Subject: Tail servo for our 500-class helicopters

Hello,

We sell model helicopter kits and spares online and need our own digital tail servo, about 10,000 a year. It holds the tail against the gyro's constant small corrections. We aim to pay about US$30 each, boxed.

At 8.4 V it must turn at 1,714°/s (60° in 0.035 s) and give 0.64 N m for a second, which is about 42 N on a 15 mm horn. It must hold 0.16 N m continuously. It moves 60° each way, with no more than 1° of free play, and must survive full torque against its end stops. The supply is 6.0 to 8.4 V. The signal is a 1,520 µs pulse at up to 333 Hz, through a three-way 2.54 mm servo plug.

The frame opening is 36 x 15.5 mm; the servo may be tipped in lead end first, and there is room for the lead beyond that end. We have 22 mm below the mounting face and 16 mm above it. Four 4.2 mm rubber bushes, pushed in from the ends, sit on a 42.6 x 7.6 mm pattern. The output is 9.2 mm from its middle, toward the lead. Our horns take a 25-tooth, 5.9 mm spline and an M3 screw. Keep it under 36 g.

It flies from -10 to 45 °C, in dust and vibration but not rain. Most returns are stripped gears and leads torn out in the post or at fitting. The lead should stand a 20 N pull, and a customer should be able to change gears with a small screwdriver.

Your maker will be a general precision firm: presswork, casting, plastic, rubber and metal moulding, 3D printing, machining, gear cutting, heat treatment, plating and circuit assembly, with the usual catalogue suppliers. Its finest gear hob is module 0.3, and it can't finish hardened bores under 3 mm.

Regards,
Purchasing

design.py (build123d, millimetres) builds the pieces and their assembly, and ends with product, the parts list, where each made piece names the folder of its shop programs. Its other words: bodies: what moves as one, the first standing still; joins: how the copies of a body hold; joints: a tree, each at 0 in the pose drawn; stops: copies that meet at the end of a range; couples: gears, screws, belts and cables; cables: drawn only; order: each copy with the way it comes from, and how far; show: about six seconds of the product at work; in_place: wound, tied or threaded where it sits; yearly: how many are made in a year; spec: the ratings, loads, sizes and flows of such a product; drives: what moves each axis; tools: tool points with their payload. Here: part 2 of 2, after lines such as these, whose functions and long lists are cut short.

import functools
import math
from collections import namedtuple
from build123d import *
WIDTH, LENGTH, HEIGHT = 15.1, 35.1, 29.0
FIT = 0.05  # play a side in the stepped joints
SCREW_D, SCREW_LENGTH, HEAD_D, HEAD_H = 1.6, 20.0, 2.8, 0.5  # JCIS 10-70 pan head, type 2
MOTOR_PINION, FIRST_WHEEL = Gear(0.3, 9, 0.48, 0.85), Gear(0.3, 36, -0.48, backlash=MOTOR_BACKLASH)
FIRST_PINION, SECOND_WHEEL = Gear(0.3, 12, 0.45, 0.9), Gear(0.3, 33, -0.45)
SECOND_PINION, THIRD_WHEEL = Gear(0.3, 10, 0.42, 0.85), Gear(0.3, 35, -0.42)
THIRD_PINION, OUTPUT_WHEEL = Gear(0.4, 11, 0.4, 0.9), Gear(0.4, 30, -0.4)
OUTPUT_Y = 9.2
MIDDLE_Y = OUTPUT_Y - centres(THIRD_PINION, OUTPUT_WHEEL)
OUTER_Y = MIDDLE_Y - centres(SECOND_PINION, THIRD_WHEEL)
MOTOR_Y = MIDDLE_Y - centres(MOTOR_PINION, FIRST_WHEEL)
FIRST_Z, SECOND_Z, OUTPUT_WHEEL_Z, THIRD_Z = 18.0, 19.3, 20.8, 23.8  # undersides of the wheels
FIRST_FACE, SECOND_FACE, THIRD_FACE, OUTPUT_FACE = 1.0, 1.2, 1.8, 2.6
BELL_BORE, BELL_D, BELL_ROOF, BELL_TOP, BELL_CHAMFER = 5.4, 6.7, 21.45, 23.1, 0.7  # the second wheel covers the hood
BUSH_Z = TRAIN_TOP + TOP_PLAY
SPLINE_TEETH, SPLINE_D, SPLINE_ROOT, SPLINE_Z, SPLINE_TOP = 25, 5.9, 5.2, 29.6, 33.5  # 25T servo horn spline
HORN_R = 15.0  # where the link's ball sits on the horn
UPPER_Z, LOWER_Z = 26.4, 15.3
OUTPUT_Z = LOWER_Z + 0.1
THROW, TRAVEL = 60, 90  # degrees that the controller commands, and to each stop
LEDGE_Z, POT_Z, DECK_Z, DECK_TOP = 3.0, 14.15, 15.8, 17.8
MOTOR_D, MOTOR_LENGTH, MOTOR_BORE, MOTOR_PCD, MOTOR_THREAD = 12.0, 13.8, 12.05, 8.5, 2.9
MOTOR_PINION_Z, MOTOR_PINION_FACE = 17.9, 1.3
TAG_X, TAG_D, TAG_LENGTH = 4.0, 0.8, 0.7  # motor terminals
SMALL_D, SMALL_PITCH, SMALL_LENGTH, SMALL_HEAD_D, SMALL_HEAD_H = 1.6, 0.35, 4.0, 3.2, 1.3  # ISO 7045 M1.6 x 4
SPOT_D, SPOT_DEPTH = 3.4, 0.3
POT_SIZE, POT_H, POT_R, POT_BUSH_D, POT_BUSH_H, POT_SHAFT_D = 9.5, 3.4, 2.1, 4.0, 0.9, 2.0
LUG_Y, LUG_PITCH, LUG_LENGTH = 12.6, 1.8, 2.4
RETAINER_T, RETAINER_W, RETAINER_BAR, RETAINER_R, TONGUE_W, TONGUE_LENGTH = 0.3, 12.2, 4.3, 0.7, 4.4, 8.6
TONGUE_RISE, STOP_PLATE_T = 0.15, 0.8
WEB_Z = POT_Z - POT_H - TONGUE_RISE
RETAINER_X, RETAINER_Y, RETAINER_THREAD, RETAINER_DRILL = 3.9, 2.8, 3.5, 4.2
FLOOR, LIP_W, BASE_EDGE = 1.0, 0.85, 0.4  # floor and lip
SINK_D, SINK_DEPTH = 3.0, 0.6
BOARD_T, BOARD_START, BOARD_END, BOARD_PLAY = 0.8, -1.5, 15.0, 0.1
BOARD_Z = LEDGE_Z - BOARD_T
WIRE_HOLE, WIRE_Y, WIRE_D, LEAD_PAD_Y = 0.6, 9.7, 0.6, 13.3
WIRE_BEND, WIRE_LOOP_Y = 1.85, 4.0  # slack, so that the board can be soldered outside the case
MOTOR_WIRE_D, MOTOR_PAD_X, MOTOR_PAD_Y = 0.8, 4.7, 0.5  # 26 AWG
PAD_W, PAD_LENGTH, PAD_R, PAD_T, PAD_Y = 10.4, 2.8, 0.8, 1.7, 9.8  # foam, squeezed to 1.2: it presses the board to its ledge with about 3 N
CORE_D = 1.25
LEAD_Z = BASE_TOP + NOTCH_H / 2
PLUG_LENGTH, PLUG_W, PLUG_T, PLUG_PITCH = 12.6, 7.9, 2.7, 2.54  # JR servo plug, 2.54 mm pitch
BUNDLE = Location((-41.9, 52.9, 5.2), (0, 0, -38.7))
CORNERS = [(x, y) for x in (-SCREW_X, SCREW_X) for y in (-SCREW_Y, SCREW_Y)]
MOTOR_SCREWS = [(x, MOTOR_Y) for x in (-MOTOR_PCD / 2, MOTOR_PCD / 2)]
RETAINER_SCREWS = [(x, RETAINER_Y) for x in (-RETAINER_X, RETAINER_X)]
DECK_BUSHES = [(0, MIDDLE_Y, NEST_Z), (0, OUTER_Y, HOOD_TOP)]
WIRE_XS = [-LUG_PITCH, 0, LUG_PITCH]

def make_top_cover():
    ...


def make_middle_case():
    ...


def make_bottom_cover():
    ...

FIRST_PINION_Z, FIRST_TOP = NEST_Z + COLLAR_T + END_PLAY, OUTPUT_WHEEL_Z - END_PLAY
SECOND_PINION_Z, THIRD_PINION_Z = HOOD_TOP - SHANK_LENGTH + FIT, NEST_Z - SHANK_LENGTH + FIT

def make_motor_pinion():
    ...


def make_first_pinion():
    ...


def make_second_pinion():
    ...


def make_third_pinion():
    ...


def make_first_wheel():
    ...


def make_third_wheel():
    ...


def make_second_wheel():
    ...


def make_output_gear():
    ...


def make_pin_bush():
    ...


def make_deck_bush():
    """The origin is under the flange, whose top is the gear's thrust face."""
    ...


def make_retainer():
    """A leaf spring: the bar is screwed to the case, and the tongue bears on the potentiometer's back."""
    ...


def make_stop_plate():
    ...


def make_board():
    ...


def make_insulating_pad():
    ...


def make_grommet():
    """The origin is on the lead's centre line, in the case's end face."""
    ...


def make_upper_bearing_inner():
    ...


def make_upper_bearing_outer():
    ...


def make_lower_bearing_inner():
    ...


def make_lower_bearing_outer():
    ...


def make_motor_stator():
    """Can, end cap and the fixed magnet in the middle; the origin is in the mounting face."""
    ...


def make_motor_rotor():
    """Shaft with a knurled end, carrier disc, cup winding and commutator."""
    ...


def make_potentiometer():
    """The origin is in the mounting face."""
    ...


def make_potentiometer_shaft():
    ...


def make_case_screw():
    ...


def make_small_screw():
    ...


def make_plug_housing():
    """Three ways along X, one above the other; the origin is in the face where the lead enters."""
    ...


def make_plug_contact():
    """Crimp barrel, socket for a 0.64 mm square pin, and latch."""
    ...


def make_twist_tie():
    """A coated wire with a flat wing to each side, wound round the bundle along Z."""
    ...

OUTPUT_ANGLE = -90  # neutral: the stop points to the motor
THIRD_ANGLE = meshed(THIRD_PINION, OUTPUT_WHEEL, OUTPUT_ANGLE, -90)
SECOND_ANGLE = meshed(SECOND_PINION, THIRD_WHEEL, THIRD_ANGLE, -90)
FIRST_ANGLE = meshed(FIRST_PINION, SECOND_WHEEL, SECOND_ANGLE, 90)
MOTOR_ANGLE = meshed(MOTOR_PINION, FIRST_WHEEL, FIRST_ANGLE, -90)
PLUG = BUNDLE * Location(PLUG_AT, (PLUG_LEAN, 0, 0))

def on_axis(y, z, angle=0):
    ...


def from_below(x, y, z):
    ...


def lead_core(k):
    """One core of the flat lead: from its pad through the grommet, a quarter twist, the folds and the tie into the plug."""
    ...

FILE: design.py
def sensor_wire(x):
    """From a lug of the potentiometer, in a loop toward the motor, to its hole in the board."""
    top, r = POT_Z - POT_H - LUG_LENGTH + WIRE_D / 2, WIRE_BEND
    down, out, back = [0, 0, -1], [0, -1, 0], [0, 1, 0]
    way = [(LUG_Y, top, out), (WIRE_LOOP_Y, top, out), (WIRE_LOOP_Y - r, top - r, down), (WIRE_LOOP_Y, top - 2 * r, back),
           (WIRE_Y - r, top - 2 * r, back), (WIRE_Y, top - 3 * r, down), (WIRE_Y, BOARD_Z, down)]
    return [["case", [x, y, z], heading] for y, z, heading in way]


def motor_wire(hand):
    """From a terminal of the motor, under its end cap, to its pad beneath the board."""
    low = DECK_Z - MOTOR_LENGTH - MOTOR_WIRE_D / 2 - FIT
    way = [(TAG_X, MOTOR_Y, low), (MOTOR_PAD_X, BOARD_START - 1, low), (MOTOR_PAD_X, MOTOR_PAD_Y, BOARD_Z - MOTOR_WIRE_D / 2)]
    return [["case", [hand * x, y, z], [0, 1, 0]] for x, y, z in way]


if __name__ == "__main__":
    case_screw, small_screw, contact = make_case_screw(), make_small_screw(), make_plug_contact()
    bush, deck_bush = make_pin_bush(), make_deck_bush()
    plate_z = WEB_Z - RETAINER_T - STOP_PLATE_T
    assembly = Compound(children=[
        Location() * make_middle_case(),  # Middle case-1
        Location() * make_top_cover(),  # Top cover-1
        Location() * make_bottom_cover(),  # Bottom cover-1
        *[from_below(x, y, SINK_DEPTH) * case_screw for x, y in CORNERS],  # Case screw
        on_axis(MOTOR_Y, DECK_Z) * make_motor_stator(),  # Motor stator-1
        on_axis(MOTOR_Y, DECK_Z) * make_motor_rotor(),  # Motor rotor-1
        *[Location((x, y, DECK_TOP - SPOT_DEPTH)) * small_screw for x, y in MOTOR_SCREWS],  # Small screw
        on_axis(MOTOR_Y, MOTOR_PINION_Z, MOTOR_ANGLE) * make_motor_pinion(),  # Motor pinion-1
        *[Location(place) * deck_bush for place in DECK_BUSHES],  # Deck bush
        *[on_axis(y, BUSH_Z) * bush for y in (MIDDLE_Y, OUTER_Y)],  # Pin bush
        on_axis(MIDDLE_Y, FIRST_Z, FIRST_ANGLE) * make_first_wheel(),  # First wheel-1
        on_axis(MIDDLE_Y, FIRST_PINION_Z, FIRST_ANGLE) * make_first_pinion(),  # First pinion-1
        on_axis(OUTER_Y, SECOND_Z, SECOND_ANGLE) * make_second_wheel(),  # Second wheel-1
        on_axis(OUTER_Y, SECOND_PINION_Z, SECOND_ANGLE) * make_second_pinion(),  # Second pinion-1
        on_axis(MIDDLE_Y, THIRD_Z, THIRD_ANGLE) * make_third_wheel(),  # Third wheel-1
        on_axis(MIDDLE_Y, THIRD_PINION_Z, THIRD_ANGLE) * make_third_pinion(),  # Third pinion-1
        on_axis(OUTPUT_Y, OUTPUT_Z, OUTPUT_ANGLE) * make_output_gear(),  # Output gear-1
        on_axis(OUTPUT_Y, LOWER_Z) * make_lower_bearing_inner(),  # Lower bearing inner-1
        on_axis(OUTPUT_Y, LOWER_Z) * make_lower_bearing_outer(),  # Lower bearing outer-1
        on_axis(OUTPUT_Y, UPPER_Z) * make_upper_bearing_inner(),  # Upper bearing inner-1
        on_axis(OUTPUT_Y, UPPER_Z) * make_upper_bearing_outer(),  # Upper bearing outer-1
        on_axis(OUTPUT_Y, POT_Z) * make_potentiometer(),  # Potentiometer-1
        on_axis(OUTPUT_Y, POT_Z, OUTPUT_ANGLE) * make_potentiometer_shaft(),  # Potentiometer shaft-1
        on_axis(RETAINER_Y, WEB_Z - RETAINER_T) * make_retainer(),  # Retainer-1
        on_axis(RETAINER_Y, plate_z) * make_stop_plate(),  # Stop plate-1
        *[from_below(x, y, plate_z) * small_screw for x, y in RETAINER_SCREWS],  # Small screw
        on_axis(0, BOARD_Z) * make_board(),  # Board-1
        on_axis(PAD_Y, FLOOR) * make_insulating_pad(),  # Insulating pad-1
        on_axis(LENGTH / 2, LEAD_Z) * make_grommet(),  # Grommet-1
        PLUG * make_plug_housing(),  # Plug housing-1
        *[PLUG * Location((0, 0, k * PLUG_PITCH)) * contact for k in (-1, 0, 1)],  # Plug contact
        BUNDLE * Location((0, 0, 0), (0, 90, 0)) * make_twist_tie(),  # Twist tie-1
    ])

MOTOR = "coreless DC motor 12 x 15, 8.4 V, 30000 rpm, 2.2 Ohm, stall 9.8 mN m at 3.8 A, knurled 1 mm shaft, locating peg, red and black leads"
POT = "servo potentiometer 5 kOhm linear, 9.5 mm, 220 degrees, split blade"
UPPER_NAME, LOWER_NAME = "ball bearing MR106 6x10x2.5", "ball bearing 618/4 open 4x9x2.5"
PLUG_NAME = "JR servo plug, 3 ways, 2.54 mm, supply 8.4 V 3 A and signal"
FROM_ABOVE, FROM_BELOW = [0, 0, 1], [0, 0, -1]


def hinge(name, y, z, **more):
    return {"name": name, "type": "hinge", "on": "case", "moves": name, "at": [0, y, z], "axis": [0, 0, 1], **more}


def stage(follows, drive, pinion, wheel, between):
    return {"follows": follows, "drive": drive, "ratio": -wheel.teeth / pinion.teeth, "between": between}


product = {
    "name": "Mini digital tail servo",
    "yearly": 10000,
    "pieces": {
        "Middle case": {"folder": "middle_case", "material": "aluminium 6061-T6", "finish": "#4a4a4c anodised aluminium", "inside": "aluminium"},
        "Top cover": {"folder": "top_cover", "material": "PA6-GF30", "finish": "#343436 plastic"},
        "Bottom cover": {"folder": "bottom_cover", "material": "PA6-GF30", "finish": "#343436 plastic"},
        "Output gear": {"folder": "output_gear", "material": "case-hardening steel 16MnCr5", "finish": "nickel"},
        "Motor pinion": {"folder": "motor_pinion", "material": "phosphor bronze", "finish": "bronze"},
        "First wheel": {"folder": "first_wheel", "material": "alloy steel 42CrMo4", "finish": "steel"},
        "First pinion": {"folder": "first_pinion", "material": "alloy steel 42CrMo4", "finish": "steel"},
        "Second wheel": {"folder": "second_wheel", "material": "alloy steel 42CrMo4", "finish": "steel"},
        "Second pinion": {"folder": "second_pinion", "material": "case-hardening steel 16MnCr5", "finish": "steel"},
        "Third wheel": {"folder": "third_wheel", "material": "case-hardening steel 16MnCr5", "finish": "steel"},
        "Third pinion": {"folder": "third_pinion", "material": "case-hardening steel 16MnCr5", "finish": "steel"},
        "Deck bush": {"folder": "deck_bush", "material": "phosphor bronze", "finish": "bronze"},
        "Pin bush": {"folder": "pin_bush", "material": "phosphor bronze", "finish": "bronze"},
        "Stop plate": {"folder": "stop_plate", "material": "stainless spring steel 301", "finish": "stainless steel"},
        "Retainer": {"folder": "retainer", "material": "stainless spring steel 301", "finish": "stainless steel"},
        "Board": {"folder": "board", "material": "FR4", "finish": "green plastic"},
        "Insulating pad": {"folder": "insulating_pad", "material": "foam", "finish": "black rubber"},
        "Grommet": {"folder": "grommet", "material": "rubber NBR", "finish": "black rubber"},
        "Motor stator": {"bought": MOTOR, "material": "steel", "finish": "nickel", "grams": 6.0,
                         "threads": [{"male": False, "d": SMALL_D, "pitch": SMALL_PITCH, "from": [x, 0, 0], "to": [x, 0, -MOTOR_THREAD]} for x, _ in MOTOR_SCREWS]},
        "Motor rotor": {"bought": MOTOR, "material": "copper", "finish": "copper", "grams": 1.0},
        "Potentiometer": {"bought": POT, "material": "PBT-GF30", "finish": "black plastic", "grams": 0.6},
        "Potentiometer shaft": {"bought": POT, "material": "acetal (POM)", "finish": "white plastic", "grams": 0.1},
        "Upper bearing inner": {"bought": UPPER_NAME, "material": "bearing steel 100Cr6", "finish": "steel", "grams": 0.25},
        "Upper bearing outer": {"bought": UPPER_NAME, "material": "bearing steel 100Cr6", "finish": "steel", "grams": 0.3},
        "Lower bearing inner": {"bought": LOWER_NAME, "material": "bearing steel 100Cr6", "finish": "steel", "grams": 0.25},
        "Lower bearing outer": {"bought": LOWER_NAME, "material": "bearing steel 100Cr6", "finish": "steel", "grams": 0.35},
        "Small screw": {"bought": "ISO7045 M1.6x4"},
        "Case screw": {"bought": "thread-forming screw for plastics 1.6 x 20, pan head 2.8 x 0.5, cross recess", "material": "steel", "finish": "blackened steel", "grams": 0.3,
                       "threads": [{"male": True, "d": SCREW_D, "pitch": -0.5, "from": [0, 0, -SCREW_LENGTH + 8], "to": [0, 0, -SCREW_LENGTH]}]},
        "Plug housing": {"bought": PLUG_NAME, "material": "PA6", "finish": "#3c3c40 plastic", "grams": 0.2},
        "Plug contact": {"bought": PLUG_NAME, "material": "phosphor bronze", "finish": "gold", "grams": 0.07},
        "Twist tie": {"bought": "twist tie, plastic-coated wire", "material": "PVC", "finish": "#2c2c2e plastic", "grams": 0.1},
    },
    "bodies": {
        "case": ["Middle case-1"],
        "output": ["Output gear-1", "Upper bearing inner-1", "Lower bearing inner-1", "Potentiometer shaft-1"],
        "third gear": ["Third wheel-1", "Third pinion-1"],
        "second gear": ["Second wheel-1", "Second pinion-1"],
        "first gear": ["First wheel-1", "First pinion-1"],
        "rotor": ["Motor rotor-1", "Motor pinion-1"],
    },
    "joins": [
        ["Motor pinion-1", "Motor rotor-1", "press"],
        ["First pinion-1", "First wheel-1", "press"],
        ["Second pinion-1", "Second wheel-1", "press"],
        ["Third pinion-1", "Third wheel-1", "press"],
        ["Upper bearing outer-1", "Top cover-1", "press"],
        ["Pin bush-1", "Top cover-1", "press"],
        ["Pin bush-2", "Top cover-1", "press"],
        ["Deck bush-1", "Middle case-1", "press"],
        ["Deck bush-2", "Middle case-1", "press"],
        ["Insulating pad-1", "Bottom cover-1", "glue"],
    ],
    "joints": [
        hinge("output", OUTPUT_Y, UPPER_Z, range=[-TRAVEL, TRAVEL]),
        hinge("third gear", MIDDLE_Y, THIRD_Z),
        hinge("second gear", OUTER_Y, BELL_TOP),
        hinge("first gear", MIDDLE_Y, FIRST_Z + FIRST_FACE),
        hinge("rotor", MOTOR_Y, DECK_Z),
    ],
    "stops": [{"joint": "output", "at": end, "between": ["Output gear-1", "Middle case-1"]} for end in (-TRAVEL, TRAVEL)],
    # 105 : 1 in all: 30000 rpm at the motor give 60 degrees in 0.035 s. Stalled at 8.4 V it gets 3.5 A and gives 9 mN m;
    # 0.64 N m need 68 % of that, and the greased train passes about 75 %. Teeth, pins and bearings leave 0.7 degrees of lost motion.
    "couples": [
        stage("third gear", "output", THIRD_PINION, OUTPUT_WHEEL, ["Third pinion-1", "Output gear-1"]),
        stage("second gear", "third gear", SECOND_PINION, THIRD_WHEEL, ["Second pinion-1", "Third wheel-1"]),
        stage("first gear", "second gear", FIRST_PINION, SECOND_WHEEL, ["First pinion-1", "Second wheel-1"]),
        stage("rotor", "first gear", MOTOR_PINION, FIRST_WHEEL, ["Motor pinion-1", "First wheel-1"]),
    ],
    "drives": [{"joint": "output", "by": ["Motor stator-1", "Motor rotor-1"], "rated": 0.16, "peak": 0.64, "speed": 1714, "brake": False}],
    "tools": [{"on": "Output gear-1", "at": [HORN_R, OUTPUT_Y, SPLINE_TOP], "payload_kg": 4.3}],
    # Supply: 6.0 to 8.4 V, 3.5 A at stall, from the receiver through the plug and the lead (red plus, black ground) to pads J1 and 4 A fuse F1.
    # Logic: 3.3 V, 10 mA, from regulator U2 on the board, for controller U1 and the potentiometer.
    # Command: pulses of 1520 us at neutral, up to 333 Hz, on the white core to U1.
    # Motor: bridge Q1 to Q4, 5 A, whose high sides U3 drives push-pull; the motor's red and black leads go to pads M1.
    # Protection: U1's comparator reads shunt R10 and ends each pulse at 3.5 A, also in a reversal. From that current and thermistor R11
    # beside the can, U1 follows the winding's heat, and falls back to the rated 0.8 A after a second of stall.
    # Position: the potentiometer's three wires go to RV1, and its wiper through a filter to U1.
    # There is no brake and no stop button: the bridge holds the position, and pulling the plug frees the output.
    "cables": [
        *({"d": CORE_D, "finish": finish, "through": lead_core(k)} for k, finish in ((1, "#1e1e1e plastic"), (0, "#d8282c plastic"), (-1, "#e4e4e6 plastic"))),
        *({"d": WIRE_D, "finish": finish, "through": sensor_wire(x)} for x, finish in zip(WIRE_XS, ("black plastic", "yellow plastic", "red plastic"))),
        *({"d": MOTOR_WIRE_D, "finish": finish, "through": motor_wire(hand)} for hand, finish in ((-1, "red plastic"), (1, "black plastic"))),
    ],
    "order": [
        # Deck up. The bushes are sized with a pin once they are in, and the small screws go in with thread-locking compound.
        {"put": ["Middle case-1"]},
        {"put": ["Deck bush-1", "Deck bush-2"], "from": FROM_ABOVE, "travel": 7},
        {"group": "motor", "steps": [{"put": ["Motor stator-1", "Motor rotor-1"]}, {"put": ["Motor pinion-1"], "from": FROM_ABOVE, "travel": 4}]},
        {"put": ["@motor"], "from": FROM_BELOW, "travel": 20},
        {"put": ["Small screw-1", "Small screw-2"], "from": FROM_ABOVE, "travel": 9},
        {"put": ["Lower bearing outer-1", "Lower bearing inner-1"], "from": FROM_ABOVE, "travel": 7},
        # Teeth, pins and bushes get a lithium-soap PAO grease with MoS2, NLGI 1, for -40 to 130 C.
        {"group": "first gear", "steps": [{"put": ["First wheel-1"]}, {"put": ["First pinion-1"], "from": FROM_ABOVE, "travel": 3}]},
        {"put": ["@first gear"], "path": [[0, 0, 0.32], [0, 1.6, 0], [0, 0, 6]]},
        {"group": "second gear", "steps": [{"put": ["Second wheel-1"]}, {"put": ["Second pinion-1"], "from": FROM_ABOVE, "travel": 5}]},
        {"put": ["@second gear"], "from": FROM_ABOVE, "travel": 6},
        # The third wheel is laid into the output gear's neck, and the two are lowered together.
        {"group": "third gear", "steps": [{"put": ["Third wheel-1"]}, {"put": ["Third pinion-1"], "from": FROM_BELOW, "travel": 6}]},
        {"group": "last stage", "steps": [{"put": ["Output gear-1"]}, {"put": ["@third gear"], "from": [0, -1, 0], "travel": 5}]},
        {"put": ["@last stage"], "from": FROM_ABOVE, "travel": 14},
        # The upper bearing is pressed into the cover by its outer ring, and slides over the spline with it.
        {"group": "cover", "steps": [{"put": ["Top cover-1"]}, {"put": ["Pin bush-1", "Pin bush-2"], "from": FROM_BELOW, "travel": 14},
                                     {"put": ["Upper bearing outer-1", "Upper bearing inner-1"], "from": FROM_BELOW, "travel": 14}]},
        {"put": ["@cover"], "from": FROM_ABOVE, "travel": 19},
        # The servo is turned over once, onto its ears, with every gear shut in.
        {"put": ["Potentiometer-1", "Potentiometer shaft-1"], "from": FROM_BELOW, "travel": 18},
        {"put": ["Retainer-1"], "from": FROM_BELOW, "travel": 12},
        {"put": ["Stop plate-1"], "from": FROM_BELOW, "travel": 12},
        {"put": ["Small screw-3", "Small screw-4"], "from": FROM_BELOW, "travel": 15},
        {"put": ["Board-1"], "from": FROM_BELOW, "travel": 5},
        # The grommet is threaded on the lead before that is soldered, and comes in with the board
        {"put": ["Grommet-1"], "from": FROM_BELOW, "travel": 6},
        {"group": "base", "steps": [{"put": ["Bottom cover-1"]}, {"put": ["Insulating pad-1"], "from": FROM_ABOVE, "travel": 3}]},
        {"put": ["@base"], "from": FROM_BELOW, "travel": 4},
        {"put": [f"Case screw-{n}" for n in (1, 2, 3, 4)], "from": FROM_BELOW, "travel": 23},
        # The plug comes crimped on the lead
        {"put": ["Plug housing-1", "Plug contact-1", "Plug contact-2", "Plug contact-3"], "from": FROM_ABOVE, "travel": 36},
        {"put": ["Twist tie-1"], "in_place": "wound"},
    ],
    "show": [{"move": {"output": angle}, "seconds": seconds} for angle, seconds in
             ((THROW, 0.9), (-THROW, 1.4), (20, 0.7), (-15, 0.4), (10, 0.3), (-THROW, 0.6), (THROW, 1.0), (0, 0.7))],
    "spec": {
        "grams": 35, "volts": 8.4,
        "mates": [["Output gear-1", "M3"]],
        "loads": [{"joint": "output", "newton_metres": 0.64}, {"on": "Output gear-1", "newtons": 42, "way": [1, 0, 0], "at": [0, OUTPUT_Y, SPLINE_TOP - 1]}],
    },
}
